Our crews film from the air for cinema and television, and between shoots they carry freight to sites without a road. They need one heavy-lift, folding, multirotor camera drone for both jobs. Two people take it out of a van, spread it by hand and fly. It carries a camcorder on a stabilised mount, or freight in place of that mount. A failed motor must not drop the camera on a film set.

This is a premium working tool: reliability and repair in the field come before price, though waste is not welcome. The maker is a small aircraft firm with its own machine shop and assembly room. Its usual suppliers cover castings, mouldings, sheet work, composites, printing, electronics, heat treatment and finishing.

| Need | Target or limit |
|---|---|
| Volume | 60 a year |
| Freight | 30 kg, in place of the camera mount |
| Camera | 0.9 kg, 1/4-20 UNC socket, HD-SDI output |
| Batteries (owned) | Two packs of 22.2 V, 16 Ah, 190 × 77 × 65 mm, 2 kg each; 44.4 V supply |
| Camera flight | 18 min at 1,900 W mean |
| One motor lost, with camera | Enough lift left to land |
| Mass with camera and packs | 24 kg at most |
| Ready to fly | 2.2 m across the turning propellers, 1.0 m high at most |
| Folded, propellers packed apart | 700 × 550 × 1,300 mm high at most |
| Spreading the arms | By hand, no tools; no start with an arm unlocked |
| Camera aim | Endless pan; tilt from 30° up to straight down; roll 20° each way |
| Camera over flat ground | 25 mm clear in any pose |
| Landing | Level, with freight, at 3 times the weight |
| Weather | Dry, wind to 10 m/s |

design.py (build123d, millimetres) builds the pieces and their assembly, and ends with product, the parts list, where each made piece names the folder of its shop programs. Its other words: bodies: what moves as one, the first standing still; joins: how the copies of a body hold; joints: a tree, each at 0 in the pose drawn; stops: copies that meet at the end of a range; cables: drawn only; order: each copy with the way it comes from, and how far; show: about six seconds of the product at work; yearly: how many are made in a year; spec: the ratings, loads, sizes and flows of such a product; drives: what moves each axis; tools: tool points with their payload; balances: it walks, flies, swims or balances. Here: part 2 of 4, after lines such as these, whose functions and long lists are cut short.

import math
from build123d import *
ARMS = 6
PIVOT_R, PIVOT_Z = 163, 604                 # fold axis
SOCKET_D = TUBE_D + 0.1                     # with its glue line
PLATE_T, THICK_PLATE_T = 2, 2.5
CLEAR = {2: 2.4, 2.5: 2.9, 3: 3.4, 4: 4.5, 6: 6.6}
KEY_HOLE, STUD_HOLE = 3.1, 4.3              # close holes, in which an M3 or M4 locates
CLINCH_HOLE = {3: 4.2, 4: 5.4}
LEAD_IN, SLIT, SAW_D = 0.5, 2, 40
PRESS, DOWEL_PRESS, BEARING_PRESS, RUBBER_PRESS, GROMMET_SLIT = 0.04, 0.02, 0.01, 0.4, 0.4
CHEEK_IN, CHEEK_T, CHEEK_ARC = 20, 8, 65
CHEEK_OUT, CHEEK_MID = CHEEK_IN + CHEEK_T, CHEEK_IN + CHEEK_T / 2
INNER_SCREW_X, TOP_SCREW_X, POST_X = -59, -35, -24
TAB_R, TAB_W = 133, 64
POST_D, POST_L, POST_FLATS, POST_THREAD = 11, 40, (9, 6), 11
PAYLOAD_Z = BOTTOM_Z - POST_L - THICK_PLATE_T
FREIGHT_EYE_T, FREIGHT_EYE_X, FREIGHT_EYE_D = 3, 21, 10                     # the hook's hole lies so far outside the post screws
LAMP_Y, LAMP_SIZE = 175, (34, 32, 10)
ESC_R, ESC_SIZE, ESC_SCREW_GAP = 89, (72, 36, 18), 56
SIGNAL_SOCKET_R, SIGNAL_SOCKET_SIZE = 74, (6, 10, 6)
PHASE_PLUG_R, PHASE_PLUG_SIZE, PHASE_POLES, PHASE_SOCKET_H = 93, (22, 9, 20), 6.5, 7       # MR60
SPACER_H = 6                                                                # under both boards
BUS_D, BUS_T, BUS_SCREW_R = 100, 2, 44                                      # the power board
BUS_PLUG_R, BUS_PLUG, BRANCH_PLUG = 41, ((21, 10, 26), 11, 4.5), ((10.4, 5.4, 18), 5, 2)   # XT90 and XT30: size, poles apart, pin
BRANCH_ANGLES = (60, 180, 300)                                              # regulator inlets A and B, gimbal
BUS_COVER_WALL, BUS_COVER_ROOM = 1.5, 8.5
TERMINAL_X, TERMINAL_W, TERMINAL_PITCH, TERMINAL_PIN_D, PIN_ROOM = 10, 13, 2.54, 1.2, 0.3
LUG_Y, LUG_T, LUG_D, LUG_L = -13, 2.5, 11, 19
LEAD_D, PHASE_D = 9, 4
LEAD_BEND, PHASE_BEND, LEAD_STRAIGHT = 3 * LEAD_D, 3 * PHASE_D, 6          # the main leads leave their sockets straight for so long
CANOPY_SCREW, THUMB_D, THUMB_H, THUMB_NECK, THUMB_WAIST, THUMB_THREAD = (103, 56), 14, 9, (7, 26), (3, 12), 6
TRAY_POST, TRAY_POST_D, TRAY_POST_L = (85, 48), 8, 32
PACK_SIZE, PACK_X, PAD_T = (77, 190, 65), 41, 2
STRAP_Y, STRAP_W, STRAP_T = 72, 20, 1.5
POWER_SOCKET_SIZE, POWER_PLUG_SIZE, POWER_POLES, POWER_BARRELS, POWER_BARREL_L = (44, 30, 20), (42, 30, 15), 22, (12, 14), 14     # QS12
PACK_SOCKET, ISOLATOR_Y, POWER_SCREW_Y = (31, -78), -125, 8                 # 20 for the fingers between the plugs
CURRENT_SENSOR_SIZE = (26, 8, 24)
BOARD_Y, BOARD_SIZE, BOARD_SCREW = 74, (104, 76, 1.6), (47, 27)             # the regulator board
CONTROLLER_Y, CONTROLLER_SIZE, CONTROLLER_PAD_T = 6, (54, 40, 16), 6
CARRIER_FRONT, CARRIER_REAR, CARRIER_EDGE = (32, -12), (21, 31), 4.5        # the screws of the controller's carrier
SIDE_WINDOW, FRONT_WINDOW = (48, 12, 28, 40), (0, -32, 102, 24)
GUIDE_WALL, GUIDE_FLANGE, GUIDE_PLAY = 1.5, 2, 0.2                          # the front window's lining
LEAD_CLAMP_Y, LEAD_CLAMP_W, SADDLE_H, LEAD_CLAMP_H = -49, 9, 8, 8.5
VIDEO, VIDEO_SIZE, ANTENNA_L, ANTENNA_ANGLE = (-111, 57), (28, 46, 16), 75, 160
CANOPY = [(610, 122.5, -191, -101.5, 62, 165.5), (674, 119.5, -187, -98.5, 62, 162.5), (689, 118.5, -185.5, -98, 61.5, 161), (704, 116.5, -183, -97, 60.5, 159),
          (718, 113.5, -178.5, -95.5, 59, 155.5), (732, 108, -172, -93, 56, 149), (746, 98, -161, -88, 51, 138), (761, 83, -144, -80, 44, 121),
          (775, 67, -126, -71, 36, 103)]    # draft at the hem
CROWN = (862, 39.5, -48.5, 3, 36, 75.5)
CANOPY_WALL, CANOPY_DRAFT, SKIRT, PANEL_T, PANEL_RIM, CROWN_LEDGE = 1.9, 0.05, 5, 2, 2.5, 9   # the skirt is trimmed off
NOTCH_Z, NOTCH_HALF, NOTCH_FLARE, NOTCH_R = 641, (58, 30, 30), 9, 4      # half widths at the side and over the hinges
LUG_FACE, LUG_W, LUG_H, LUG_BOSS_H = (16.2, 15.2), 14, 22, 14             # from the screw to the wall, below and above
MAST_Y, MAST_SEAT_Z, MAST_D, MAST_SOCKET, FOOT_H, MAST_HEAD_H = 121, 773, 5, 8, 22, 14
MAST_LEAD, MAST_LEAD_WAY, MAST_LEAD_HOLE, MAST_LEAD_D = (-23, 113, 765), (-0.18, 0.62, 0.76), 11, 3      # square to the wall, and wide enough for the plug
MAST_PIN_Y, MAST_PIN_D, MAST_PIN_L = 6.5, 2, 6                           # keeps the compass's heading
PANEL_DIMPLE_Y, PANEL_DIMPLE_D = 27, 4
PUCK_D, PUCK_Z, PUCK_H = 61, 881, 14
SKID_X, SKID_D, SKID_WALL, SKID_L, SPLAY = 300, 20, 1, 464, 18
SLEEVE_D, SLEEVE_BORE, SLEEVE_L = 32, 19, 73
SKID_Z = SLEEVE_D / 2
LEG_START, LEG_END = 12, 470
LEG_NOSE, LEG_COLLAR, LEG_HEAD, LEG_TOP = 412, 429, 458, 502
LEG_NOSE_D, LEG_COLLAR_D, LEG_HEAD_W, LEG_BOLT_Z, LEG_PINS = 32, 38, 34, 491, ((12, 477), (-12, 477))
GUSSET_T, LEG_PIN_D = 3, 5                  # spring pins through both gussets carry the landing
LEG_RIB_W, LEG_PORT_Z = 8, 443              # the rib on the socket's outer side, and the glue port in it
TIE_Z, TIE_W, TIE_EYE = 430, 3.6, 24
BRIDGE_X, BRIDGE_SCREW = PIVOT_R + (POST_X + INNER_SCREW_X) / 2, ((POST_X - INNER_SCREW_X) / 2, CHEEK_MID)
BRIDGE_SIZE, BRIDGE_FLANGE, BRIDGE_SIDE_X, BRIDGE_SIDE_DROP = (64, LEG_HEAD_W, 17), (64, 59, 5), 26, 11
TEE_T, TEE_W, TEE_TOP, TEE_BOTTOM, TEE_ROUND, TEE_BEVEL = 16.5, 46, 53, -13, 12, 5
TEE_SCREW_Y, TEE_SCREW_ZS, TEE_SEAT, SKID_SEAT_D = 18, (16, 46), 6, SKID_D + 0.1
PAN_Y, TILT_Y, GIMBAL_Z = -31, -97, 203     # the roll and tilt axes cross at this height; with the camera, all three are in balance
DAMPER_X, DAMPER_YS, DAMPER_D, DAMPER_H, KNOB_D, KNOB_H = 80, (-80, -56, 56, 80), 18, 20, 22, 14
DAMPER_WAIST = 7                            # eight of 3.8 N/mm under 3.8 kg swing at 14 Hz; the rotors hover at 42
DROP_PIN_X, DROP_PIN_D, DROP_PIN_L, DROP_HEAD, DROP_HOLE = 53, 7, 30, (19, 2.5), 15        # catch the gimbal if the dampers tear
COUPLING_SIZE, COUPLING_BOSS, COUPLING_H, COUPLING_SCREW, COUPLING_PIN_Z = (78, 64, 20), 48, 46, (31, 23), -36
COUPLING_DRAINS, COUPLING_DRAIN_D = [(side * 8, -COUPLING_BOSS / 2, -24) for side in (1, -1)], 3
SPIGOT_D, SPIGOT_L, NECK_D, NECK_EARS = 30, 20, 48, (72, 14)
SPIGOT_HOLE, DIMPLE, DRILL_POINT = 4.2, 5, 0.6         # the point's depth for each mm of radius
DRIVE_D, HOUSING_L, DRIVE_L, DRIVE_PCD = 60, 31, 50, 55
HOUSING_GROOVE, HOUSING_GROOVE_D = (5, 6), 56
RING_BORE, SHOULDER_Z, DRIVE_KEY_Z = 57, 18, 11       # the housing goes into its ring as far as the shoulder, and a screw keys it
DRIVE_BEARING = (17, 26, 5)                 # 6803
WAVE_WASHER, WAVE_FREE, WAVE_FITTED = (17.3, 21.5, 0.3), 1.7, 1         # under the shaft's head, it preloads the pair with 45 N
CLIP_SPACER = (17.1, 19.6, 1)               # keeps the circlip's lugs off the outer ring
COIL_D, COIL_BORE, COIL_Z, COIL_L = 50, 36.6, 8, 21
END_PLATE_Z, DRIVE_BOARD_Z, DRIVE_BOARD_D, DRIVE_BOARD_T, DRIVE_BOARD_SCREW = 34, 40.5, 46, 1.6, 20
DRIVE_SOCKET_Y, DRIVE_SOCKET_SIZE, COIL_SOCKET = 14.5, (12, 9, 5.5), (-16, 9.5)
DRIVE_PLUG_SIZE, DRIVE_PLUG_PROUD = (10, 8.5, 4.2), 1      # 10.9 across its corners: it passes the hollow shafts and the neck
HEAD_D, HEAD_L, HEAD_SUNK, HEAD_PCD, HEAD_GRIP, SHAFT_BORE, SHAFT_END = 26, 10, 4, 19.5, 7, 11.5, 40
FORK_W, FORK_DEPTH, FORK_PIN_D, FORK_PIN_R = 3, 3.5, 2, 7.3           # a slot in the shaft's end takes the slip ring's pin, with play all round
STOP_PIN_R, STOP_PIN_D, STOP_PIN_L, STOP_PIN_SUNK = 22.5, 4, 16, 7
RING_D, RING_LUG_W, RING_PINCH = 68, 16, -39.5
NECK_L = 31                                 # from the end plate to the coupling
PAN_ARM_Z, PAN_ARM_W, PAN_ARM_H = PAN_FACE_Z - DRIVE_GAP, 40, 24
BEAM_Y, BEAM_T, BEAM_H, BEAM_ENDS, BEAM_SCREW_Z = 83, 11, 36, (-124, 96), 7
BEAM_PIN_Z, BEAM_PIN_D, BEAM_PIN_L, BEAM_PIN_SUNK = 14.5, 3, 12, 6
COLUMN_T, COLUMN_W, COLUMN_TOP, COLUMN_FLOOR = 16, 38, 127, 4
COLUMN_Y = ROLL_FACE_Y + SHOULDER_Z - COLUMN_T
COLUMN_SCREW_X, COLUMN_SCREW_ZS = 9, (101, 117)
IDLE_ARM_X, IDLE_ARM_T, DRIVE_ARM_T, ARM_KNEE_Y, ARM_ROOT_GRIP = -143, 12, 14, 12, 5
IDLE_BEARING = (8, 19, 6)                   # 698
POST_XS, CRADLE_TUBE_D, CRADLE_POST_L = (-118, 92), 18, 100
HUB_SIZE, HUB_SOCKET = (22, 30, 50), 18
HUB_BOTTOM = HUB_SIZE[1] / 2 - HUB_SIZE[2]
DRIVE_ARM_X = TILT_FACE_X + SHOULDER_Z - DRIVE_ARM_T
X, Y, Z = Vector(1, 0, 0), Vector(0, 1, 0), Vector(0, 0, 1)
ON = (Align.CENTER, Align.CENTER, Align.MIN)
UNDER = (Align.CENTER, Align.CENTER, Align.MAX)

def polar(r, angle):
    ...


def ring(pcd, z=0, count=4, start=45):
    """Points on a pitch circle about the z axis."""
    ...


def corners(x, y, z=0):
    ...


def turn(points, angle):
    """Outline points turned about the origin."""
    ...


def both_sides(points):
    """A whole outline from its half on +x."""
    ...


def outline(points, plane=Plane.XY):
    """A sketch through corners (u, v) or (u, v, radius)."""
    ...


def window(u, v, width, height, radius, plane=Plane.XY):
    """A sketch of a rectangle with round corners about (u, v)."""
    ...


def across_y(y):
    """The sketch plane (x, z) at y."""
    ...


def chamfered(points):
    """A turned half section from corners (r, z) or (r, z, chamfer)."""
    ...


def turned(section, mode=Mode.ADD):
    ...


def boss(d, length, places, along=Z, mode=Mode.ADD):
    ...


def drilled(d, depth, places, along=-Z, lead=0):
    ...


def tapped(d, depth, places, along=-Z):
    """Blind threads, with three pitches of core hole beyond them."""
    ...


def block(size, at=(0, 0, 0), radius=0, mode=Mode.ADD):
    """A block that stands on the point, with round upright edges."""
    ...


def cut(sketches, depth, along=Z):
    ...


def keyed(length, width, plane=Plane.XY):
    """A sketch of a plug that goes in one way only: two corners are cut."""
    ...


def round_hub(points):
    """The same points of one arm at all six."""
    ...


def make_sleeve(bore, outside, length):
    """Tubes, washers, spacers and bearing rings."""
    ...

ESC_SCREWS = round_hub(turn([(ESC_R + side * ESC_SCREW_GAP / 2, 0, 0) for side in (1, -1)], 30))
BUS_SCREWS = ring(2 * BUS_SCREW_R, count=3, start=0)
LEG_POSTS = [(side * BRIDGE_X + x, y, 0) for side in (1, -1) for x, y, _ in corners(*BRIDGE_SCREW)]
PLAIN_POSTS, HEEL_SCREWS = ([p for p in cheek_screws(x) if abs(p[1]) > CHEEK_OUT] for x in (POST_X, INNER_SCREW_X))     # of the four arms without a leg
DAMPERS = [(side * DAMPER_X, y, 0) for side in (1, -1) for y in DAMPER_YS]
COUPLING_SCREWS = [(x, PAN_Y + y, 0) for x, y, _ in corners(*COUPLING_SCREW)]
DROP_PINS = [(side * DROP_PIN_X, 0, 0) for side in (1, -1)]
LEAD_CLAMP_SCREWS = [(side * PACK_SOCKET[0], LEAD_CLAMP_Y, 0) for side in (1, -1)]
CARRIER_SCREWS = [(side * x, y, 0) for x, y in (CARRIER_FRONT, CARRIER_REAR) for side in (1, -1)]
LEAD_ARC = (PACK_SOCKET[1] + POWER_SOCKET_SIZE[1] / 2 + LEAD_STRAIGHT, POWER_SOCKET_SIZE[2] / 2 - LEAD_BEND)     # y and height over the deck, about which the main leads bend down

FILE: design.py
def lead_bar(foot, height):
    """A bar across the four main leads, whose seats squeeze them."""
    block((FRONT_WINDOW[2] + 2 * GUIDE_FLANGE, LEAD_CLAMP_W, height), (0, LEAD_CLAMP_Y, foot), radius=2)
    with Locations(*[Plane((x, *LEAD_ARC), z_dir=X).location for x, _, _ in LEAD_CLAMP_SCREWS]):
        with Locations(*[(0, 0, side * POWER_POLES / 2) for side in (1, -1)]):
            Torus(LEAD_BEND, (LEAD_D - RUBBER_PRESS) / 2, mode=Mode.SUBTRACT)
    drilled(CLEAR[3], foot + height, LEAD_CLAMP_SCREWS, Z)


def make_lead_guide():
    """From the deck. It lines the front window, and is the saddle of the leads' clamp."""
    x, y, width, depth = FRONT_WINDOW
    rim = lambda out, z: window(x, y, width + 2 * out, depth + 2 * out, 8 + out, Plane.XY.offset(z))
    with BuildPart() as guide:
        extrude(rim(GUIDE_FLANGE, 0), GUIDE_WALL, Z)
        extrude(rim(-GUIDE_PLAY, 0), PLATE_T + GUIDE_WALL, -Z)
        cut([rim(-GUIDE_PLAY - GUIDE_WALL, GUIDE_WALL)], PLATE_T + 2 * GUIDE_WALL, -Z)
        fillet([edge for k in (0, -1) for edge in guide.faces().sort_by(Axis.Z)[k].inner_wires()[0].edges()], 0.8)
        lead_bar(0, SADDLE_H)
    return guide.part


def make_lead_clamp():
    with BuildPart() as clamp:
        lead_bar(SADDLE_H, LEAD_CLAMP_H)
    return clamp.part


def make_controller_carrier():
    """It comes off with the flight controller, and opens the way to the lugs' screws."""
    (x, front), rear, half = CARRIER_FRONT, CARRIER_REAR[1], CONTROLLER_SIZE[0] / 2
    with BuildPart() as carrier:
        extrude(outline(both_sides([(x + CARRIER_EDGE, front - CARRIER_EDGE, 4), (x + CARRIER_EDGE, front + CARRIER_EDGE, 4), (half, front + CARRIER_EDGE, 3), (half, rear + CARRIER_EDGE, 4)])), PLATE_T, Z)
        drilled(CLEAR[3], PLATE_T, CARRIER_SCREWS, Z)
    return carrier.part


def make_bottom_plate():
    """The sockets' tails swing down between its fingers."""
    tip, wide = PIVOT_R + POST_X + 6.5, CHEEK_OUT + 1.5
    fingers = [(TAB_R + 2, -TAB_W / 2 - 2), (TAB_R + 4, -wide), (tip, -wide, 3), (tip, 1 - CHEEK_IN, 2), (118, 1 - CHEEK_IN, 5)]
    with BuildPart() as plate:
        extrude(outline(round_hub(fingers + [(x, -y, *r) for x, y, *r in reversed(fingers)])), PLATE_T, Z)
        cut([outline(turn([(56, -9, 4), (96, -17, 5), (96, 17, 5), (56, 9, 4)], 60 * k)) for k in range(ARMS)], PLATE_T)
        cut([outline(turn([(69, -11, 5), (109, -11, 5), (109, 11, 5), (69, 11, 5)], 30 + 60 * k)) for k in range(ARMS)], PLATE_T)
        drilled(STUD_HOLE, PLATE_T, PLAIN_POSTS + LEG_POSTS, Z)
        drilled(CLEAR[4], PLATE_T, HEEL_SCREWS, Z)
        drilled(CLEAR[3], PLATE_T, ESC_SCREWS, Z)
        drilled(CLINCH_HOLE[3], PLATE_T, BUS_SCREWS, Z)
    return plate.part


def make_payload_plate():
    half = [(56, -140, 8), (100, -116, 10), (133, -113, 5), (133, -70, 8), (128, -46, 10), (146, -31, 6), (164, -20, 5), (164, 20, 5), (146, 31, 6),
            (127, 46, 10), (127, 84, 10), (98, 116, 10), (56, 140, 8)]
    with BuildPart() as plate:
        extrude(outline(both_sides(half)), THICK_PLATE_T, Z)
        extrude(window(0, LAMP_Y - 15, LAMP_SIZE[0], LAMP_SIZE[1] + 30, 3), THICK_PLATE_T, Z)
        cut([window(0, side * 56.5, 128, 83, 18) for side in (1, -1)] + [window(0, side * 119, 64, 20, 8) for side in (1, -1)], THICK_PLATE_T)
        cut([window(side * 109, -72, 24, 50, 8) for side in (1, -1)] + [window(109, 62, 18, 36, 8)], THICK_PLATE_T)
        drilled(CLEAR[4], THICK_PLATE_T, PLAIN_POSTS + LEG_POSTS, Z)
        drilled(CLINCH_HOLE[4], THICK_PLATE_T, DAMPERS + DROP_PINS, Z)
    return plate.part


def make_freight_eye():
    """From the middle between two post screws, with x outward. Four of them take the hooks of the freight's slings."""
    with BuildPart() as eye:
        extrude(outline([(-8, -31, 4), (4, -31, 6), (33, -10, 8), (33, 10, 8), (4, 31, 6), (-8, 31, 4)]), FREIGHT_EYE_T, Z)
        drilled(CLEAR[4], FREIGHT_EYE_T, [(0, side * CHEEK_MID, 0) for side in (1, -1)], Z)
        drilled(FREIGHT_EYE_D, FREIGHT_EYE_T, [(FREIGHT_EYE_X, 0, 0)], Z)
    return eye.part


POST = chamfered([(0, 0), (POST_D / 2, 0, 0.4), (POST_D / 2, POST_L, 0.4), (0, POST_L)])
TRAY_PILLAR = chamfered([(0, 0), (TRAY_POST_D / 2, 0, 0.4), (TRAY_POST_D / 2, TRAY_POST_L, 0.4), (0, TRAY_POST_L)])


def make_payload_post():
    """It is the nut on a cheek's stud, and has flats for a spanner."""
    with BuildPart() as post:
        turned(POST)
        tapped(4, POST_THREAD, [(0, 0, 0)], Z)
        tapped(4, POST_THREAD, [(0, 0, POST_L)])
        for side in (1, -1):
            block((POST_D, 2, POST_FLATS[1]), (0, side * (POST_FLATS[0] / 2 + 1), 0), mode=Mode.SUBTRACT)
    return post.part


def make_tray_post():
    with BuildPart() as post:
        turned(TRAY_PILLAR)
        tapped(3, 7.5, [(0, 0, 0)], Z)
        tapped(3, 7.5, [(0, 0, TRAY_POST_L)])
    return post.part


def make_battery_tray():
    edge = PACK_X + PACK_SIZE[0] / 2
    with BuildPart() as tray:
        block((182, PACK_SIZE[1] + 4, PLATE_T), radius=12)
        cut([window(side * PACK_X, 0, 54, 108, 10) for side in (1, -1)], PLATE_T)
        cut([window(x, y, 4, STRAP_W + 2, 1.5) for x, y, _ in corners(edge + 2, STRAP_Y)] + [window(0, side * STRAP_Y, 2 * PACK_X - PACK_SIZE[0], STRAP_W + 2, 1.5) for side in (1, -1)], PLATE_T)
        drilled(CLEAR[3], PLATE_T, corners(*TRAY_POST), Z)
    return tray.part


def make_battery_pad():
    with BuildPart() as pad:
        block((PACK_SIZE[0] - 2, PACK_SIZE[1] - 6, PAD_T), radius=6)
        cut([window(0, 0, 54, 108, 10)], PAD_T)
    return pad.part


def make_battery():
    with BuildPart() as pack:
        extrude(window(0, PACK_SIZE[2] / 2, PACK_SIZE[0], PACK_SIZE[2], 3, across_y(-PACK_SIZE[1] / 2)), PACK_SIZE[1], Y)
    return pack.part


def make_strap():
    """Round pack, pad and tray."""
    height = PACK_SIZE[2] + PAD_T + PLATE_T
    with BuildPart() as strap:
        extrude(window(0, height / 2, PACK_SIZE[0] + 2 * STRAP_T, height + 2 * STRAP_T, 2, across_y(-STRAP_W / 2)), STRAP_W, Y)
        block((PACK_SIZE[0], STRAP_W, height), mode=Mode.SUBTRACT)
    return strap.part


POWER_CONTACTS = list(zip((-POWER_POLES / 2, POWER_POLES / 2), POWER_BARRELS))


def make_power_socket():
    """About its middle, with its mouth toward -y. Two unlike barrels key it."""
    width, length, height = POWER_SOCKET_SIZE
    with BuildPart() as socket:
        extrude(window(0, 0, width, height, 4, across_y(-length / 2)), length, Y)
        for x, d in POWER_CONTACTS:
            drilled(d, POWER_BARREL_L, [(x, -length / 2, 0)], Y)
        drilled(CLEAR[3], height, [(0, side * POWER_SCREW_Y, height / 2) for side in (1, -1)])
    return socket.part


def make_power_plug():
    """About the middle of its socket; grooves give the fingers a grip."""
    width, length, height = POWER_PLUG_SIZE
    face = -POWER_SOCKET_SIZE[1] / 2
    with BuildPart() as plug:
        extrude(window(0, 0, width, height, 4, across_y(face)), length, -Y)
        for x, d in POWER_CONTACTS:
            boss(d, POWER_BARREL_L, [(x, face, 0)], Y)
        drilled(4, height, [(side * (width / 2 + 1), face - y, height / 2) for side in (1, -1) for y in (12, 18, 24)])
    return plug.part


BUS_PLUGS = [Rot(0, 0, 30 + 360 / ARMS * k) * Pos(BUS_PLUG_R, 0) * Rot(0, 0, 90) for k in range(ARMS)]       # the plus pole is on +x
BRANCH_PLUGS = [Rot(0, 0, angle) * Pos(BUS_PLUG_R, 0) * Rot(0, 0, 90) for angle in BRANCH_ANGLES]
OUTLETS = [(place, BUS_PLUG) for place in BUS_PLUGS] + [(place, BRANCH_PLUG) for place in BRANCH_PLUGS]
TERMINALS = [Pos(-TERMINAL_X, 0), Pos(TERMINAL_X, 0)]                                                        # plus, minus
TERMINAL_PINS = [(TERMINAL_PITCH * i, TERMINAL_PITCH * j, 0) for i in range(-2, 3) for j in range(-2, 3)]


def make_power_board():
    """With the plated holes of its sockets and terminals."""
    with BuildPart() as board:
        boss(BUS_D, BUS_T, [(0, 0, 0)])
        drilled(3.2, BUS_T, BUS_SCREWS, Z)
        for place, (_, poles, pin) in OUTLETS:
            drilled(pin + PIN_ROOM, BUS_T, [(place * Pos(side * poles / 2, 0)).position for side in (1, -1)], Z)
        drilled(TERMINAL_PIN_D + PIN_ROOM, BUS_T, [(place * Pos(p)).position for place in TERMINALS for p in TERMINAL_PINS], Z)
    return board.part


def make_bus_cover():
    """From the board's top. With the bottom plate it shuts the board in; water drains under its rim."""
    inside, top, rim = BUS_D / 2 + 0.5, BUS_COVER_ROOM + BUS_COVER_WALL, 0.5 - BUS_T - SPACER_H
    with BuildPart() as cover:
        turned(chamfered([(0, BUS_COVER_ROOM), (inside, BUS_COVER_ROOM), (inside, rim), (inside + BUS_COVER_WALL, rim), (inside + BUS_COVER_WALL, top, 0.8), (0, top)]))
        boss(10, BUS_COVER_ROOM, BUS_SCREWS)
        drilled(7, top - BUS_COVER_WALL, [(x, y, top) for x, y, _ in BUS_SCREWS])
        drilled(CLEAR[3], BUS_COVER_WALL, BUS_SCREWS, Z)
        cut([place * window(0, 0, size[0] + 1.2, size[1] + 1.2, 1) for place, (size, *_) in OUTLETS], top)
        cut([place * window(0, 0, TERMINAL_W + 1, TERMINAL_W + 1, 1) for place in TERMINALS], top)
    return cover.part


def make_bus_plug(size, poles, pin):
    """Board socket and plug, mated."""
    with BuildPart() as plug:
        extrude(keyed(*size[:2]), size[2], Z)
        boss(pin, BUS_T + 1.5, [(side * poles / 2, 0, 0) for side in (1, -1)], -Z)
    return plug.part


def make_bus_terminal():
    with BuildPart() as terminal:
        block((TERMINAL_W, TERMINAL_W, TERMINAL_W), radius=1)
        boss(TERMINAL_PIN_D, BUS_T + 1.5, TERMINAL_PINS, -Z)
        drilled(6, 10, [(0, 0, TERMINAL_W)])
    return terminal.part


def make_cable_lug():
    with BuildPart() as lug:
        block((12, 12 - LUG_Y, LUG_T), (0, LUG_Y / 2, 0), radius=5)
        boss(LUG_D, LUG_L, [(0, LUG_Y, 0)])
        drilled(CLEAR[6], LUG_T, [(0, 0, 0)], Z)
    return lug.part


def make_terminal_boot():
    """From the terminal's top. It is slit to go round the lead, grips the lug's barrel, and reaches down to the cover."""
    foot = BUS_COVER_ROOM + BUS_COVER_WALL - TERMINAL_W
    with BuildPart() as boot:
        block((17, 17 - LUG_Y, 8.5 - foot), (0, LUG_Y / 2, foot), radius=3)
        boss(LUG_D + 3, LUG_L, [(0, LUG_Y, 0)])
        block((14, 14 - LUG_Y, 7 - foot), (0, LUG_Y / 2, foot), radius=1, mode=Mode.SUBTRACT)
        drilled(LUG_D - RUBBER_PRESS, LUG_L, [(0, LUG_Y, 0)], Z)
        block((GROMMET_SLIT, LUG_D, LUG_L - foot), (0, LUG_Y - LUG_D / 2, foot), mode=Mode.SUBTRACT)
    return boot.part


def make_speed_controller():
    """With its sockets for the signal and for the motor."""
    length, width, height = ESC_SIZE
    phases = Plane((PHASE_PLUG_R - ESC_R, 0, height))
    with BuildPart() as esc:
        block(ESC_SIZE, radius=3)
        for y in (-14, -10, 10, 14):      # cooling fins
            block((length - 12, 2, 5), (0, y, height - 5), mode=Mode.SUBTRACT)
        block(SIGNAL_SOCKET_SIZE, (SIGNAL_SOCKET_R - ESC_R, 0, height), radius=1)
        extrude(keyed(PHASE_PLUG_SIZE[0] + 3, PHASE_PLUG_SIZE[1] + 3, phases), PHASE_SOCKET_H, Z)
        cut([keyed(*PHASE_PLUG_SIZE[:2], phases)], PHASE_SOCKET_H)
        drilled(3, 7, [(side * ESC_SCREW_GAP / 2, 0, 0) for side in (1, -1)], Z)
    return esc.part


def make_phase_plug():
    """The three contacts are clipped in once the leads have been drawn through the arm."""
    with BuildPart() as plug:
        extrude(keyed(*PHASE_PLUG_SIZE[:2]), PHASE_PLUG_SIZE[2], Z)
    return plug.part


def make_module(size):
    """A cased electronic unit."""
    with BuildPart() as case:
        block(size, radius=3)
        chamfer(case.faces().sort_by(Axis.Z)[-1].edges(), 1)
    return case.part


def make_controller_pad():
    with BuildPart() as pad:
        block((*CONTROLLER_SIZE[:2], CONTROLLER_PAD_T), radius=3)
    return pad.part


def make_current_sensor():
    with BuildPart() as sensor:
        block(CURRENT_SENSOR_SIZE, radius=2)
        drilled(LEAD_D + 5, CURRENT_SENSOR_SIZE[1], [(0, -CURRENT_SENSOR_SIZE[1] / 2, POWER_SOCKET_SIZE[2] / 2)], Y)
    return sensor.part


def make_status_lamp():
    with BuildPart() as lamp:
        add(make_module(LAMP_SIZE))
        cut([window(0, 0, 22, 22, 2, Plane.XY.offset(LAMP_SIZE[2] - 1))], 1)
        boss(12, 2, [(0, 0, LAMP_SIZE[2] - 1)])
    return lamp.part


def make_video_transmitter():
    """It hangs by its top face, with its rod antenna on an SMA socket."""
    way = Vector(*polar(1, ANTENNA_ANGLE))
    root = Vector(-VIDEO_SIZE[0] / 2 + 3, 2, -VIDEO_SIZE[2] / 2 - 2)
    with BuildPart() as unit:
        block(VIDEO_SIZE, (0, 0, -VIDEO_SIZE[2]), radius=3)
        boss(8, 24, [root], way)
        boss(5, ANTENNA_L + 3, [root], way)
    return unit.part


def make_regulator_board():
    with BuildPart() as board:
        block(BOARD_SIZE, radius=3)
        drilled(3.2, BOARD_SIZE[2], corners(*BOARD_SCREW), Z)
    return board.part


# ---------------------------------------------------------------- canopy
def canopy_section(row, inset=0.0, z=None, wall=0.0):
    """Two facets to the nose, straight flanks and an elliptic bow at the rear."""
    height, wide, nose, corner, bow, tail = row
    wide, nose, corner, tail = wide - inset, nose + 1.2 * inset, corner + 0.5 * inset, tail - inset
    front = outline([(-wide, bow), (-wide, corner, 5 - wall), (0, nose, 4 - wall), (wide, corner, 5 - wall), (wide, bow)]).edges()
    front = [e for e in front if e.center().Y < bow - 1e-6]
    rear = Edge.make_ellipse(wide, tail - bow, Plane((0, bow, 0)), 0, 180)
    return Pos(0, 0, height if z is None else z) * Wire([*front, rear])


def canopy_skin(wall=0.0, skirt=0):
    """Flanks, dome, turret and the mast's seat; with a wall, the room inside them, carried on below the hem by the skirt."""
    hem = canopy_section(CANOPY[0], wall - skirt * CANOPY_DRAFT, CANOPY[0][0] - skirt, wall)
    between = [canopy_section(row, wall * math.hypot(1, (a[1] - b[1]) / (b[0] - a[0])), wall=wall) for a, row, b in zip(CANOPY, CANOPY[1:], CANOPY[2:])]
    shoulder = canopy_section(CANOPY[-1], 0.9 * wall, CANOPY[-1][0] - 0.6 * wall, wall)
    flanks, dome = Solid.make_loft([hem, between[0]], ruled=True), Solid.make_loft([*between, shoulder])
    turret = Solid.make_loft([shoulder, canopy_section(CROWN, 0.72 * wall, CROWN[0] - wall, wall)], ruled=True)
    turret = turret.fillet(3.5 - wall, turret.faces().sort_by(Axis.Z)[-1].edges())
    top = MAST_SEAT_Z - wall
    seat = Solid.revolve(outline([(0, 740), (14 - wall, 740), (11.5 - wall, top, 2.5 - wall), (0, top)], Plane.XZ), 360, Axis.Z)
    return flanks, dome, turret, Pos(0, MAST_Y) * seat


def notch_plane(k):
    """Across arm k, inside the canopy."""
    return Plane((0, 0, 0), x_dir=(*polar(1, 60 * k + 90), 0), z_dir=(*polar(1, 60 * k), 0)).offset(100)


def make_canopy():
    with BuildPart() as canopy:
        add(canopy_skin())
        add(canopy_skin(CANOPY_WALL, SKIRT), mode=Mode.SUBTRACT)
        cut([Face(canopy_section(CROWN, CROWN_LEDGE))], 5, -Z)
        for k in range(ARMS):
            half, plane = NOTCH_HALF[k % 3], notch_plane(k)
            cut([outline(both_sides([(half + NOTCH_FLARE, CANOPY[0][0] - 1), (half, NOTCH_Z, NOTCH_R)]), plane)], 80, plane.z_dir)
        drilled(CLEAR[4], 4, [(0, MAST_Y, MAST_SEAT_Z)])
        drilled(MAST_PIN_D, 4, [(0, MAST_Y + MAST_PIN_Y, MAST_SEAT_Z)])
        drilled(MAST_LEAD_HOLE, 8, [Vector(MAST_LEAD) + Vector(MAST_LEAD_WAY) * 3], -Vector(MAST_LEAD_WAY))
    return canopy.part


def make_canopy_lug():
    """Bonded inside the canopy's flank, which is toward +x."""
    low, high = LUG_FACE
    with BuildPart() as lug:
        extrude(outline([(-6, 0), (low, 0), (high, LUG_H), (high - 3, LUG_H), (6, LUG_BOSS_H), (-6, LUG_BOSS_H, 2)], across_y(-LUG_W / 2)), LUG_W, Y)
        drilled(5, LUG_BOSS_H, [(0, 0, 0)], Z)
    return lug.part

THUMB_SCREW = chamfered([(0, -THUMB_WAIST[1] - THUMB_THREAD), (2, -THUMB_WAIST[1] - THUMB_THREAD, 0.5), (2, -THUMB_WAIST[1]), (THUMB_WAIST[0] / 2, -THUMB_WAIST[1]), (THUMB_WAIST[0] / 2, 0),
                         (THUMB_NECK[0] / 2, 0), (THUMB_NECK[0] / 2, THUMB_NECK[1]), (THUMB_D / 2, THUMB_NECK[1], 0.5), (THUMB_D / 2, THUMB_NECK[1] + THUMB_H, 0.5), (0, THUMB_NECK[1] + THUMB_H)])


def make_canopy_thumb_screw():
    """Its knurled head hangs below the canopy's hem. Undone, it stays in the top plate's nut by its waist."""
    with BuildPart() as screw:
        turned(THUMB_SCREW)
    return screw.part


def make_top_panel():
    with BuildPart() as panel:
        extrude(Face(canopy_section(CROWN, PANEL_RIM, 0)), PANEL_T, Z)
        with Locations((0, PANEL_DIMPLE_Y, PANEL_T)):
            Cone(0, PANEL_DIMPLE_D / 2, DRILL_POINT * PANEL_DIMPLE_D / 2, align=UNDER, mode=Mode.SUBTRACT)
    return panel.part


MAST_FOOT = chamfered([(0, 0), (9, 0), (9, 4), (5, 8), (5, FOOT_H, 0.5), (0, FOOT_H)])
MAST_HEAD = chamfered([(0, 0), (4.5, 0, 0.5), (4.5, MAST_HEAD_H - 5), (7, MAST_HEAD_H - 2.5), (13, MAST_HEAD_H - 2.5), (13, MAST_HEAD_H), (0, MAST_HEAD_H)])


def make_mast_foot():
    with BuildPart() as foot:
        turned(MAST_FOOT)
        drilled(MAST_D + 0.1, MAST_SOCKET, [(0, 0, FOOT_H)])
        tapped(4, 9, [(0, 0, 0)], Z)
        drilled(MAST_PIN_D - DOWEL_PRESS, 8, [(0, MAST_PIN_Y, 0)], Z)
    return foot.part


def make_mast_head():
    with BuildPart() as head:
        turned(MAST_HEAD)
        drilled(MAST_D + 0.1, MAST_SOCKET, [(0, 0, 0)], Z)
    return head.part


def make_satellite_antenna():
    """Its beak, where the lead leaves, points forward."""
    with BuildPart() as puck:
        turned([(0, 0), (PUCK_D / 2, 0, 3), (PUCK_D / 2, PUCK_H, 7), (0, PUCK_H)])
        extrude(outline([(-7, -24), (0, -46, 2.5), (7, -24)], Plane.XY.offset(2)), 7, Z)
    return puck.part


# ---------------------------------------------------------------- landing gear
def on_leg(x, z):
    """A point of the right leg's own axes, as x and z of the aircraft."""
    (u, v), = turn([(x, z)], SPLAY)
    return SKID_X + u, SKID_Z + v


def ribbed(d, z, out=0):
    """A sketch of the socket's round, drawn out on +x to its rib."""
    tip = (LEG_COLLAR_D / 2 + out, LEG_RIB_W / 2 + out / 4)
    touch = polar(d / 2 + out, math.degrees(math.atan2(tip[1], tip[0]) + math.acos((d / 2 + out) / math.hypot(*tip))))
    with BuildSketch(mode=Mode.PRIVATE) as section:
        Circle(d / 2 + out)
        add(outline([(touch[0], -touch[1]), (tip[0], -tip[1]), tip, touch]))
    return Pos(0, 0, z) * section.face()


def make_leg_socket():
    half = LEG_HEAD_W / 2
    with BuildPart() as socket:
        extrude(outline([(-19, LEG_HEAD), (19, LEG_HEAD), (19, 484, 10), (6, LEG_TOP, 8), (-8, LEG_TOP, 8), (-19, 476, 10)], across_y(-half)), LEG_HEAD_W, Y)
        extrude(ribbed(LEG_COLLAR_D, LEG_COLLAR), LEG_HEAD - LEG_COLLAR, Z)
        extrude(ribbed(LEG_NOSE_D, LEG_NOSE), LEG_COLLAR - LEG_NOSE, Z)
        drilled(3, 7, [(LEG_COLLAR_D / 2, 0, LEG_PORT_Z)], -X)
        drilled(SOCKET_D, LEG_END - LEG_NOSE, [(0, 0, LEG_NOSE)], Z, LEAD_IN)
        for side in (1, -1):
            tapped(6, 11, [(0, side * half, LEG_BOLT_Z)], -side * Y)
        drilled(LEG_PIN_D, LEG_HEAD_W, [(x, -half, z) for x, z in LEG_PINS], Y)
    return socket.part


def on_gusset(x, z, *more):
    return x - BRIDGE_X, z - PAYLOAD_Z, *more


BRIDGE_PINS = [(side * BRIDGE_SIDE_X, -BRIDGE_SIDE_DROP) for side in (1, -1)]
GUSSET_PINS = [(x, z, 0) for x, z in [on_gusset(*on_leg(*p)) for p in LEG_PINS] + BRIDGE_PINS]


def make_leg_gusset():
    """Drawn in x and z of the aircraft, from the middle of the bridge's top."""
    top, inner = PAYLOAD_Z - BRIDGE_FLANGE[2] - 0.5, BRIDGE_X - BRIDGE_SIZE[0] / 2 - 2
    points = [(inner, top, 2), (165, top, 6), (180, 488, 10), (*on_leg(20, LEG_HEAD + 1), 2), (*on_leg(-23, LEG_HEAD + 1), 4), (inner, 488, 6)]
    with BuildPart() as gusset:
        extrude(outline([on_gusset(*p) for p in points]), GUSSET_T, Z)
        drilled(CLEAR[6], GUSSET_T, [on_gusset(*on_leg(0, LEG_BOLT_Z), 0)], Z)
        drilled(CLEAR[4], GUSSET_T, [(0, -BRIDGE_SIDE_DROP, 0)], Z)
        drilled(LEG_PIN_D, GUSSET_T, GUSSET_PINS, Z)
    return gusset.part


def make_leg_bridge():
    length, width, height = BRIDGE_SIZE
    with BuildPart() as bridge:
        block(BRIDGE_SIZE, (0, 0, -height), radius=2)
        block(BRIDGE_FLANGE, (0, 0, -BRIDGE_FLANGE[2]), radius=12)
        cut([window(side * 12, 0, 16, width - 10, 5.5) for side in (1, -1)], height, -Z)
        drilled(CLEAR[4], BRIDGE_FLANGE[2], corners(*BRIDGE_SCREW))
        drilled(LEG_PIN_D, width, [(x, -width / 2, z) for x, z in BRIDGE_PINS], Y)
        for side in (1, -1):
            tapped(4, 9, [(0, side * width / 2, -BRIDGE_SIDE_DROP)], -side * Y)
    return bridge.part


def make_cable_tie():
    """Round a leg's socket, with an eye toward -x for an aerial."""
    with BuildPart() as tie:
        extrude(ribbed(LEG_COLLAR_D, 0, 1), TIE_W, Z)
        block((8, 4.5, TIE_W), (1.5 - TIE_EYE, 0, 0), radius=1.5)
        cut([ribbed(LEG_COLLAR_D, 0)], TIE_W)
        drilled(2.5, TIE_W, [(-TIE_EYE, 0, 0)], Z)
    return tie.part


def make_tee_half():
    """Two of them, one turned half round the leg, are screwed face to face. Leg and skid are bonded in, and the leg stands on its seat's floor."""
    with BuildPart() as tee:
        extrude(outline([(0, TEE_BOTTOM), (TEE_T, TEE_BOTTOM, TEE_ROUND), (TEE_T, TEE_TOP), (0, TEE_TOP)], across_y(-TEE_W / 2)), TEE_W, Y)
        cut([outline([(TEE_T, side * (TEE_W / 2 - TEE_BEVEL)), (TEE_T, side * TEE_W / 2), (TEE_T - TEE_BEVEL, side * TEE_W / 2)], Plane.XY.offset(TEE_BOTTOM)) for side in (1, -1)], TEE_TOP - TEE_BOTTOM)
        drilled(SKID_SEAT_D, TEE_W, [(0, -TEE_W / 2, 0)], Y)
        drilled(SOCKET_D, TEE_TOP - LEG_START, [(0, 0, TEE_TOP)])
        drilled(CLEAR[3], TEE_T, [(0, TEE_SCREW_Y, z) for z in TEE_SCREW_ZS], X)
        drilled(6, TEE_T, [(TEE_SEAT, TEE_SCREW_Y, z) for z in TEE_SCREW_ZS], X)
        tapped(3, 7.5, [(0, -TEE_SCREW_Y, z) for z in TEE_SCREW_ZS], X)
    return tee.part


SLEEVE = chamfered([(SLEEVE_BORE / 2, 0), (SLEEVE_D / 2, 0, 2.5), (SLEEVE_D / 2, SLEEVE_L, 2.5), (SLEEVE_BORE / 2, SLEEVE_L)])
CAP_R, CAP_H = SKID_D / 2 - SKID_WALL, 9


def make_skid_sleeve():
    with BuildPart() as sleeve:
        turned(SLEEVE)
    return sleeve.part


def make_skid_cap():
    """A domed rubber plug with three barbs."""
    barbs = [p for z in (-14, -10, -6) for p in ((CAP_R - 0.5, z), (CAP_R + RUBBER_PRESS, z + 3), (CAP_R - 0.5, z + 3))]
    with BuildPart() as cap:
        turned([(0, -14), *barbs, (CAP_R - 0.5, 0), (CAP_R + 0.6, 0), (CAP_R + 0.6, CAP_H, 7.5), (0, CAP_H)])
    return cap.part


# ---------------------------------------------------------------- gimbal: hanger
def make_damper_plate():
    with BuildPart() as plate:
        extrude(outline(both_sides([(50, -70, 12), (68, -93, 6), (93, -93, 10), (93, -43, 10), (66, -34, 10), (66, 34, 10), (93, 43, 10), (93, 93, 10), (68, 93, 6), (50, 70, 12)])), THICK_PLATE_T, Z)
        cut([window(0, 37, 76, 42, 12), window(0, PAN_Y, 40, 40, 12)], THICK_PLATE_T)
        drilled(CLEAR[4], THICK_PLATE_T, DAMPERS + COUPLING_SCREWS, Z)
        drilled(DROP_HOLE, THICK_PLATE_T, DROP_PINS, Z)
    return plate.part


def make_damper():
    """A waisted silicone bobbin with an M4 stud at each end."""
    radius, waist = DAMPER_D / 2, DAMPER_WAIST / 2
    with BuildPart() as damper:
        turned([(0, -10), (2, -10), (2, 0), (radius, 0), (radius, 3), (waist, 7, 3), (waist, DAMPER_H - 7, 3), (radius, DAMPER_H - 3), (radius, DAMPER_H), (2, DAMPER_H), (2, DAMPER_H + 6), (0, DAMPER_H + 6)])
    return damper.part


DROP_PIN = chamfered([(CLEAR[4] / 2, 0), (DROP_HEAD[0] / 2, 0, 0.5), (DROP_HEAD[0] / 2, DROP_HEAD[1]), (DROP_PIN_D / 2, DROP_HEAD[1]), (DROP_PIN_D / 2, DROP_PIN_L, 0.2), (CLEAR[4] / 2, DROP_PIN_L)])


def make_drop_pin():
    with BuildPart() as pin:
        turned(DROP_PIN)
    return pin.part


KNOB = chamfered([(0, 0), (KNOB_D / 2, 0, 0.5), (KNOB_D / 2, KNOB_H, 3), (0, KNOB_H)])


def make_damper_knob():
    with BuildPart() as knob:
        turned(KNOB)
        tapped(4, 8.5, [(0, 0, 0)], Z)
    return knob.part


def make_gimbal_coupling():
    """Its top face is z = 0. The lever's tip presses the neck's spigot against the bore, and a screw pins it for safety."""
    width, depth, height = COUPLING_SIZE
    with BuildPart() as coupling:
        block(COUPLING_SIZE, (0, 0, -height), radius=4)
        block((COUPLING_BOSS, COUPLING_BOSS, COUPLING_H), (0, 0, -COUPLING_H), radius=12)
        for side in (1, -1):              # rails
            block((4, depth - 8, 5), (side * (width / 2 - 2), 0, -height - 5))
        cut([outline(both_sides([(25, 3 - depth / 2, 5.5), (25, -17, 4), (width / 2 - 3, -17, 5.5), (width / 2 - 3, 17, 5.5), (25, 17, 4), (25, depth / 2 - 3, 5.5)]))], height - 3, -Z)
        drilled(SPIGOT_D, COUPLING_H, [(0, 0, -COUPLING_H)], Z, LEAD_IN)
        tapped(4, 9, corners(*COUPLING_SCREW))
        drilled(4, COUPLING_BOSS, [(-COUPLING_BOSS / 2, 0, COUPLING_PIN_Z)], X)
        drilled(COUPLING_DRAIN_D, COUPLING_BOSS / 2, COUPLING_DRAINS, Y)
    return coupling.part


COVER_T = DRIVE_L - END_PLATE_Z
COVER_ROOM_R, COVER_ROOM = DRIVE_BOARD_D / 2 + 0.5, COVER_T - 1.5
SLIP_RING_D, SLIP_RING_L, SLIP_ROTOR_L, SLIP_RING_SEAT = 12.5, 30, 16, COVER_ROOM + 3
SLIP_RING_Z = END_PLATE_Z + SLIP_RING_SEAT
NECK = chamfered([(COVER_ROOM_R, 0), (NECK_EARS[0] / 2, 0), (NECK_EARS[0] / 2, COVER_T), (NECK_D / 2, COVER_T), (NECK_D / 2, NECK_L, 0.5), (SPIGOT_D / 2 - 0.03, NECK_L),
                  (SPIGOT_D / 2 - 0.03, NECK_L + SPIGOT_L, 1), (SLIP_RING_D / 2, NECK_L + SPIGOT_L), (SLIP_RING_D / 2, SLIP_RING_SEAT), (SHAFT_BORE / 2, SLIP_RING_SEAT),
                  (SHAFT_BORE / 2, COVER_ROOM + 2), (COVER_ROOM_R - 2, COVER_ROOM + 2), (COVER_ROOM_R, COVER_ROOM - 1)])
NECK_PIN_Z, NECK_TOP = NECK_L + COUPLING_H + COUPLING_PIN_Z, NECK_L + SPIGOT_L
NECK_WAY_W, NECK_WAY_R = 3, 8.5             # a keyway beside the slip ring, for its pin and the pan drive's lead


def make_pan_neck():
    """It takes the place of the pan drive's cover. The slip ring goes in from above, behind its plugs, and lifts off with it."""
    with BuildPart() as neck:
        turned(NECK)
        with BuildSketch(mode=Mode.PRIVATE) as flange:     # it is milled round, but for two ears
            Circle(DRIVE_D / 2)
            Rectangle(NECK_EARS[0] + 2, NECK_EARS[1])
            fillet(flange.vertices().filter_by(lambda v: abs(v.X) < DRIVE_D / 2 and abs(v.Y) > 1), 4.5)
        with BuildSketch():
            Circle(NECK_EARS[0] / 2 + 0.5)
            add(flange.sketch, mode=Mode.SUBTRACT)
        extrude(amount=COVER_T, mode=Mode.SUBTRACT)
        drilled(CLEAR[2.5], COVER_T, ring(DRIVE_PCD), Z)
        drilled(SPIGOT_HOLE, SPIGOT_D / 2, [(SPIGOT_D / 2, 0, NECK_PIN_Z)], -X)
        point, outside = DIMPLE - SPIGOT_D / 2, -SPIGOT_D / 2
        revolve(outline([(outside, 0), (point, 0), (point - DRILL_POINT * SPIGOT_HOLE / 2, SPIGOT_HOLE / 2), (outside, SPIGOT_HOLE / 2)], Plane.XY.offset(NECK_PIN_Z)),
                Axis((0, 0, NECK_PIN_Z), X), mode=Mode.SUBTRACT)
        block((NECK_WAY_W, NECK_WAY_R, NECK_TOP), (0, -NECK_WAY_R / 2, 0), mode=Mode.SUBTRACT)
    return neck.part


def make_slip_ring():
    with BuildPart() as capsule:
        turned([(3, 0), (SLIP_RING_D / 2 - 0.03, 0), (SLIP_RING_D / 2 - 0.03, SLIP_RING_L), (0, SLIP_RING_L), (0, SLIP_RING_L - 2), (3, SLIP_RING_L - 2)])
    return capsule.part


def make_slip_ring_rotor():
    """It runs in the capsule's own bearings; only its pin touches the shaft."""
    with BuildPart() as rotor:
        turned([(0, -SLIP_ROTOR_L), (2.95, -SLIP_ROTOR_L), (2.95, SLIP_RING_L - 2.5), (0, SLIP_RING_L - 2.5)])
        boss(FORK_PIN_D, FORK_PIN_R, [(0, 0, SHAFT_END - 1.5 - SLIP_RING_Z)], -Y)
    return rotor.part


# ---------------------------------------------------------------- gimbal: drive
SEAT_R, LIP_R, JOURNAL_R, BEARING_W = (DRIVE_BEARING[1] - BEARING_PRESS) / 2, DRIVE_BEARING[1] / 2 - 1.2, (DRIVE_BEARING[0] - 0.01) / 2, DRIVE_BEARING[2]
BEARING_TOP, BONDED_R = HOUSING_L + BEARING_W, (DRIVE_BEARING[0] - 0.03) / 2       # behind the front journal the shaft leaves a film for retaining compound
CLIP_Z, CLIP_GROOVE = BEARING_TOP + CLIP_SPACER[2], (-0.1, 1)       # the clip bears on its groove's upper flank
HOUSING = chamfered([(SEAT_R, 0, 0.3), (RING_BORE / 2 - 0.02, 0, 0.5), (RING_BORE / 2 - 0.02, SHOULDER_Z), (DRIVE_D / 2 - 0.02, SHOULDER_Z), (DRIVE_D / 2 - 0.02, HOUSING_L, 0.3),
                     (COIL_D / 2, HOUSING_L, 0.3), (COIL_D / 2, COIL_Z), (COIL_D / 2 - 1, COIL_Z), (COIL_D / 2 - 1, COIL_Z - 1), (LIP_R, COIL_Z - 1), (LIP_R, BEARING_W), (SEAT_R, BEARING_W)])
END_PLATE = chamfered([(LIP_R, HOUSING_L - 1.5), (COIL_D / 2 - 0.02, HOUSING_L - 1.5, 0.3), (COIL_D / 2 - 0.02, HOUSING_L), (DRIVE_D / 2 - 0.02, HOUSING_L), (DRIVE_D / 2 - 0.02, END_PLATE_Z),
                       (COVER_ROOM_R - 0.05, END_PLATE_Z), (COVER_ROOM_R - 0.05, DRIVE_BOARD_Z, 0.4), (17, DRIVE_BOARD_Z), (17, BEARING_TOP), (SEAT_R, BEARING_TOP, 0.3), (SEAT_R, HOUSING_L), (LIP_R, HOUSING_L)])
COVER = chamfered([(COVER_ROOM_R, 0), (DRIVE_D / 2 - 0.02, 0), (DRIVE_D / 2 - 0.02, COVER_T, 0.5), (0, COVER_T), (0, COVER_ROOM), (COVER_ROOM_R, COVER_ROOM)])
SHAFT = chamfered([(SHAFT_BORE / 2, -HEAD_L), (HEAD_D / 2 - 0.02, -HEAD_L, 0.4), (HEAD_D / 2 - 0.02, -WAVE_FITTED), (JOURNAL_R, -WAVE_FITTED), (JOURNAL_R, BEARING_W + 1), (BONDED_R, COIL_Z),
                   (BONDED_R, CLIP_Z + CLIP_GROOVE[0]), *[(8.1, CLIP_Z + z) for z in CLIP_GROOVE], (BONDED_R, CLIP_Z + CLIP_GROOVE[1]), (BONDED_R, SHAFT_END, 0.4), (SHAFT_BORE / 2, SHAFT_END)])
BOARD_PINS = ring(2 * DRIVE_BOARD_SCREW, DRIVE_BOARD_Z, 2, 45)
DRIVE_BOARD_TOP = DRIVE_BOARD_Z + DRIVE_BOARD_T
DRIVE_LEAD_Z = DRIVE_BOARD_TOP + DRIVE_SOCKET_SIZE[2] / 2       # the leads lie at this height over the board
COVER_NOTCH_W, COVER_WAY_D, COVER_SLIT, COVER_GROMMET_T = 8, 4.6, 1.5, 6        # and come in from the side, by a notch that is open to the cover's rim
DRIVE_PLUG_ENDS = [side * DRIVE_SOCKET_Y - DRIVE_SOCKET_SIZE[1] / 2 - DRIVE_PLUG_PROUD for side in (-1, 1)]        # y of the inlet's and the onward one's
LEAD_HOLE, LEAD_HOLE_D, LEAD_HOLE_L = (-20, 0, DRIVE_BOARD_Z), 3, 11
DRIVE_KEY = (0, RING_BORE / 2, DRIVE_KEY_Z)


def make_drive_housing():
    with BuildPart() as housing:
        turned(HOUSING)
        turned([(r, z) for r, zs in ((HOUSING_GROOVE_D / 2, HOUSING_GROOVE), (DRIVE_D / 2, HOUSING_GROOVE[::-1])) for z in zs], Mode.SUBTRACT)
        tapped(2.5, 8, ring(DRIVE_PCD, HOUSING_L))
        drilled(STOP_PIN_D - DOWEL_PRESS, COIL_Z, [(STOP_PIN_R, 0, 0)], Z)
        drilled(KEY_HOLE, 5, [DRIVE_KEY], -Y)
    return housing.part


def make_drive_end_plate():
    with BuildPart() as plate:
        turned(END_PLATE)
        drilled(CLEAR[2.5], END_PLATE_Z - HOUSING_L, ring(DRIVE_PCD, END_PLATE_Z))
        tapped(2, 5.5, BOARD_PINS)
        drilled(LEAD_HOLE_D, LEAD_HOLE_L, [LEAD_HOLE])
    return plate.part


def make_drive_cover():
    with BuildPart() as cover:
        turned(COVER)
        block((COVER_NOTCH_W, DRIVE_D / 2, COVER_ROOM), (0, -DRIVE_D / 4, 0), mode=Mode.SUBTRACT)
        drilled(CLEAR[2.5], COVER_T, ring(DRIVE_PCD), Z)
    return cover.part


def make_cover_grommet():
    """It lies flat, with the cover's rim at y = 0. It is bonded in the notch, and its slit goes over the lead as the cover is pushed on."""
    height = DRIVE_LEAD_Z - END_PLATE_Z
    with BuildPart() as grommet:
        block((COVER_NOTCH_W - 0.1, COVER_ROOM, COVER_GROMMET_T), (0, COVER_ROOM / 2, 0))
        drilled(COVER_WAY_D, COVER_GROMMET_T, [(0, height, 0)], Z)
        cut([outline(both_sides([(COVER_SLIT / 2 + 1, 0), (COVER_SLIT / 2, 2), (COVER_SLIT / 2, height)]))], COVER_GROMMET_T)
    return grommet.part


def make_drive_spacer():
    return make_sleeve(*CLIP_SPACER)


def make_drive_shaft():
    with BuildPart() as shaft:
        turned(SHAFT)
        tapped(3, 6, ring(HEAD_PCD, -HEAD_L), Z)
        block((FORK_W, HEAD_D / 2, FORK_DEPTH), (0, -HEAD_D / 4, SHAFT_END - FORK_DEPTH), mode=Mode.SUBTRACT)
    return shaft.part


def make_drive_stator():
    with BuildPart() as stator:
        turned([(COIL_BORE / 2, 0), (COIL_D / 2 - 0.02, 0), (COIL_D / 2 - 0.02, COIL_L), (COIL_BORE / 2, COIL_L)])
        with PolarLocations(COIL_BORE / 2, 18):
            Box(4, 1.6, COIL_L, align=ON, mode=Mode.SUBTRACT)
    return stator.part


def make_drive_plug():
    """From the end where its lead leaves."""
    width, length, height = DRIVE_PLUG_SIZE
    with BuildPart() as plug:
        extrude(keyed(width, height, Plane.XZ), length, Y)
    return plug.part


def make_drive_board():
    """Motor driver, with the head that reads the encoder ring. Its keyed sockets: the lead in, the lead on to the next drive, and the stator's."""
    with BuildPart() as board:
        boss(DRIVE_BOARD_D, DRIVE_BOARD_T, [(0, 0, 0)])
        drilled(SHAFT_BORE + 4, DRIVE_BOARD_T, [(0, 0, 0)], Z)
        drilled(CLEAR[2], DRIVE_BOARD_T, [(x, y, 0) for x, y, _ in BOARD_PINS], Z)
        drilled(LEAD_HOLE_D + 1, DRIVE_BOARD_T, [(*LEAD_HOLE[:2], 0)], Z)
        for side in (1, -1):
            block(DRIVE_SOCKET_SIZE, (0, side * DRIVE_SOCKET_Y, DRIVE_BOARD_T))
        with Locations(*[(0, y, DRIVE_LEAD_Z - DRIVE_BOARD_Z) for y in DRIVE_PLUG_ENDS]):
            add(make_drive_plug(), mode=Mode.SUBTRACT)
        block((6, 6, DRIVE_SOCKET_SIZE[2]), (*COIL_SOCKET, DRIVE_BOARD_T))
        block((7, 7, 1), (14, 0, DRIVE_BOARD_T))
    return board.part


# ---------------------------------------------------------------- gimbal: links
def shaft_seat(face, inward, depth):
    """The recess, screw holes and cable way for a drive shaft's head, in a piece so deep."""
    plane = Plane(face, z_dir=inward)
    drilled(HEAD_D, HEAD_SUNK, [face], inward)
    drilled(SHAFT_BORE, depth, [face], inward)
    spots = [plane.from_local_coords(p) for p in ring(HEAD_PCD)]
    drilled(CLEAR[3], depth, spots, inward)
    if depth > HEAD_SUNK + HEAD_GRIP + 1:
        drilled(6, depth, [p + inward * (HEAD_SUNK + HEAD_GRIP) for p in spots], inward)


def clamp_ring(plane, thickness, stem, entry, key):
    """A slit ring on its stem round a drive's housing, with its pinch screw across the lug below.
    The drive comes in from the side that entry points to; the key screw stands on the side that key points to."""
    way, middle = plane.z_dir, plane.from_local_coords((0, RING_PINCH, thickness / 2))
    mouth = plane.origin + way * thickness * (way.dot(entry) > 0)
    with BuildSketch(mode=Mode.PRIVATE) as eye:
        Circle(RING_D / 2)
        add([stem, window(0, RING_PINCH + 5, RING_LUG_W, 20, 1.5)])
        fillet(eye.vertices().filter_by(lambda v: abs(math.hypot(v.X, v.Y) - RING_D / 2) < 0.01 and abs(v.Y) > 1), 3)
    extrude(plane * eye.face(), thickness, way)
    drilled(RING_BORE, thickness, [mouth], -entry, LEAD_IN)
    drilled(3, RING_D / 2, [mouth - entry * (SHOULDER_Z - DRIVE_KEY_Z)], key)
    cut([outline(both_sides([(SLIT / 2, RING_PINCH - 6), (SLIT / 2, 2 - RING_BORE / 2)]), plane)], thickness, way)
    drilled(CLEAR[4], RING_LUG_W / 2, [middle], plane.x_dir)
    drilled(4, RING_LUG_W / 2, [middle], -plane.x_dir)


def make_pan_arm():
    """From the middle of its top face on the pan axis; it drops toward the rear to pass the legs."""
    end, side = COLUMN_Y - PAN_Y, Plane.YZ.offset(-PAN_ARM_W / 2)
    low, knee = GIMBAL_Z - PAN_ARM_Z, end - 60
    with BuildPart() as arm:
        extrude(outline([(-20, 0, 3), (-20, -PAN_ARM_H, 8), (knee, -PAN_ARM_H, 20), (end - 15, low + 93, 4), (end, low + 93), (end, low + COLUMN_TOP + 2, 6), (knee + 16, 0, 20)], side), PAN_ARM_W, X)
        cut([window((knee + 20) / 2, -PAN_ARM_H / 2, knee - 15, PAN_ARM_H - 7, 5.5, side)], PAN_ARM_W, X)
        cut([outline([(knee + 5.5, -3.5, 5.5), (knee + 5.5, -25, 8), (end - 15, -69, 5.5), (end - 15, -35, 8), (knee + 15, -3.5, 6)], side)], PAN_ARM_W, X)
        shaft_seat((0, 0, 0), -Z, PAN_ARM_H)
        tapped(4, 9.5, [(s * COLUMN_SCREW_X, end, low + z) for s in (1, -1) for z in COLUMN_SCREW_ZS], -Y)
    return arm.part


def make_pan_column():
    """From the roll axis in its front face."""
    with BuildPart() as column:
        clamp_ring(across_y(COLUMN_T), COLUMN_T, outline(both_sides([(COLUMN_W / 2, 20), (COLUMN_W / 2, COLUMN_TOP, 4)])), Y, X)
        cut([window(0, 81, COLUMN_W - 7, 84, 4.5, across_y(COLUMN_FLOOR))], COLUMN_T, Y)
        drilled(CLEAR[4], COLUMN_FLOOR, [(s * COLUMN_SCREW_X, 0, z) for s in (1, -1) for z in COLUMN_SCREW_ZS], Y)
    return column.part


LATTICE_ZS, LATTICE_H, ARM_LATTICE_YS = (9.5, -9.5), 9, (56, 81, 106, 131)
TILT_KEY = Vector(0, -1, -1).normalized()


def make_roll_beam():
    """From the roll axis in its front face."""
    left, right = BEAM_ENDS
    with BuildPart() as beam:
        block((right - left, BEAM_T, BEAM_H), ((left + right) / 2, BEAM_T / 2, -BEAM_H / 2))
        cut([window(x, z, 16, LATTICE_H, 3, Plane.XZ) for x in (-97, -78, -59, -40, 35, 54, 73) for z in LATTICE_ZS], BEAM_T, Y)
        shaft_seat((0, BEAM_T, 0), -Y, BEAM_T)
        for x, way in ((left, X), (right, -X)):
            tapped(4, 9, [(x, BEAM_T / 2, s * BEAM_SCREW_Z) for s in (1, -1)], way)
            drilled(BEAM_PIN_D - DOWEL_PRESS, BEAM_PIN_SUNK + 1, [(x, BEAM_T / 2, s * BEAM_PIN_Z) for s in (1, -1)], way)
    return beam.part


def side_arm(root, inside, thickness, nose):
    """A cranked lattice arm from the beam's end to the tilt axis, which is y = z = 0."""
    out, rear, knee = math.copysign(1, root), BEAM_Y + BEAM_T - TILT_Y, ARM_KNEE_Y - TILT_Y
    outside, side = inside + out * thickness, Plane.YZ.offset(root)
    extrude(outline([(root, rear), (root + out * 8, rear), (outside, knee, 30), (outside, nose), (inside, nose), (inside, knee - 2, 20), (root, rear - 18, 10)], Plane.XY.offset(-BEAM_H / 2)), BEAM_H, Z)
    cut([window(y, z, 22, LATTICE_H, LATTICE_H / 2, side) for y in ARM_LATTICE_YS for z in LATTICE_ZS], abs(outside - root), out * X)
    screws = [(root, rear - BEAM_T / 2, s * BEAM_SCREW_Z) for s in (1, -1)]
    drilled(CLEAR[4], ARM_ROOT_GRIP, screws, out * X)
    drilled(8, 20, [(x + out * ARM_ROOT_GRIP, y, z) for x, y, z in screws], out * X)
    drilled(BEAM_PIN_D + DOWEL_PRESS, 20, [(root, rear - BEAM_T / 2, s * BEAM_PIN_Z) for s in (1, -1)], out * X)


def make_roll_idle_arm():
    outside = IDLE_ARM_X - IDLE_ARM_T
    with BuildPart() as arm:
        side_arm(BEAM_ENDS[0], IDLE_ARM_X, IDLE_ARM_T, 0)
        boss(BEAM_H, IDLE_ARM_T, [(outside, 0, 0)], X)
        drilled(IDLE_BEARING[1] - BEARING_PRESS, IDLE_BEARING[2], [(outside, 0, 0)], X, 0.3)
        drilled(IDLE_BEARING[1] - 2.5, IDLE_ARM_T, [(outside, 0, 0)], X)
        cut([window(29, 0, 24, BEAM_H - 8, 5, Plane.YZ.offset(outside))], IDLE_ARM_T, X)
    return arm.part


def make_roll_drive_arm():
    with BuildPart() as arm:
        side_arm(BEAM_ENDS[1], DRIVE_ARM_X, DRIVE_ARM_T, 20)
        clamp_ring(Plane.YZ.offset(DRIVE_ARM_X), DRIVE_ARM_T, window(30, 0, 20, BEAM_H, 1), X, TILT_KEY)
    return arm.part


def make_tilt_hub():
    """From the tilt axis over its post; the shaft's head sits in the +x face."""
    thick, wide, _ = HUB_SIZE
    with BuildPart() as hub:
        extrude(outline([(-wide / 2, HUB_BOTTOM, 2), (wide / 2, HUB_BOTTOM, 2), (wide / 2, wide / 2, 12), (-wide / 2, wide / 2, 12)], Plane.YZ.offset(-thick / 2)), thick, X)
        shaft_seat((thick / 2, 0, 0), -X, thick)
        drilled(CRADLE_TUBE_D + 0.1, HUB_SOCKET, [(0, 0, HUB_BOTTOM)], Z, LEAD_IN)
    return hub.part


AXLE_NECK = POST_XS[0] - HUB_SIZE[0] / 2 + HEAD_SUNK - IDLE_ARM_X - 1
AXLE_L, AXLE_R = AXLE_NECK + IDLE_ARM_T + 1.5, IDLE_BEARING[0] / 2 - 0.01       # it floats in its bearing
AXLE = chamfered([(0, 0), (HEAD_D / 2 - 0.02, 0, 0.4), (HEAD_D / 2 - 0.02, HEAD_L, 0.4), (8, HEAD_L), (8, AXLE_NECK), (AXLE_R, AXLE_NECK), (AXLE_R, AXLE_L, 0.4), (0, AXLE_L)])
AXLE_CAP = chamfered([(CLEAR[4] / 2, 0), (9, 0), (9, 3, 1), (CLEAR[4] / 2, 3)])
FOOT_R = CRADLE_TUBE_D / 2 - 1.05
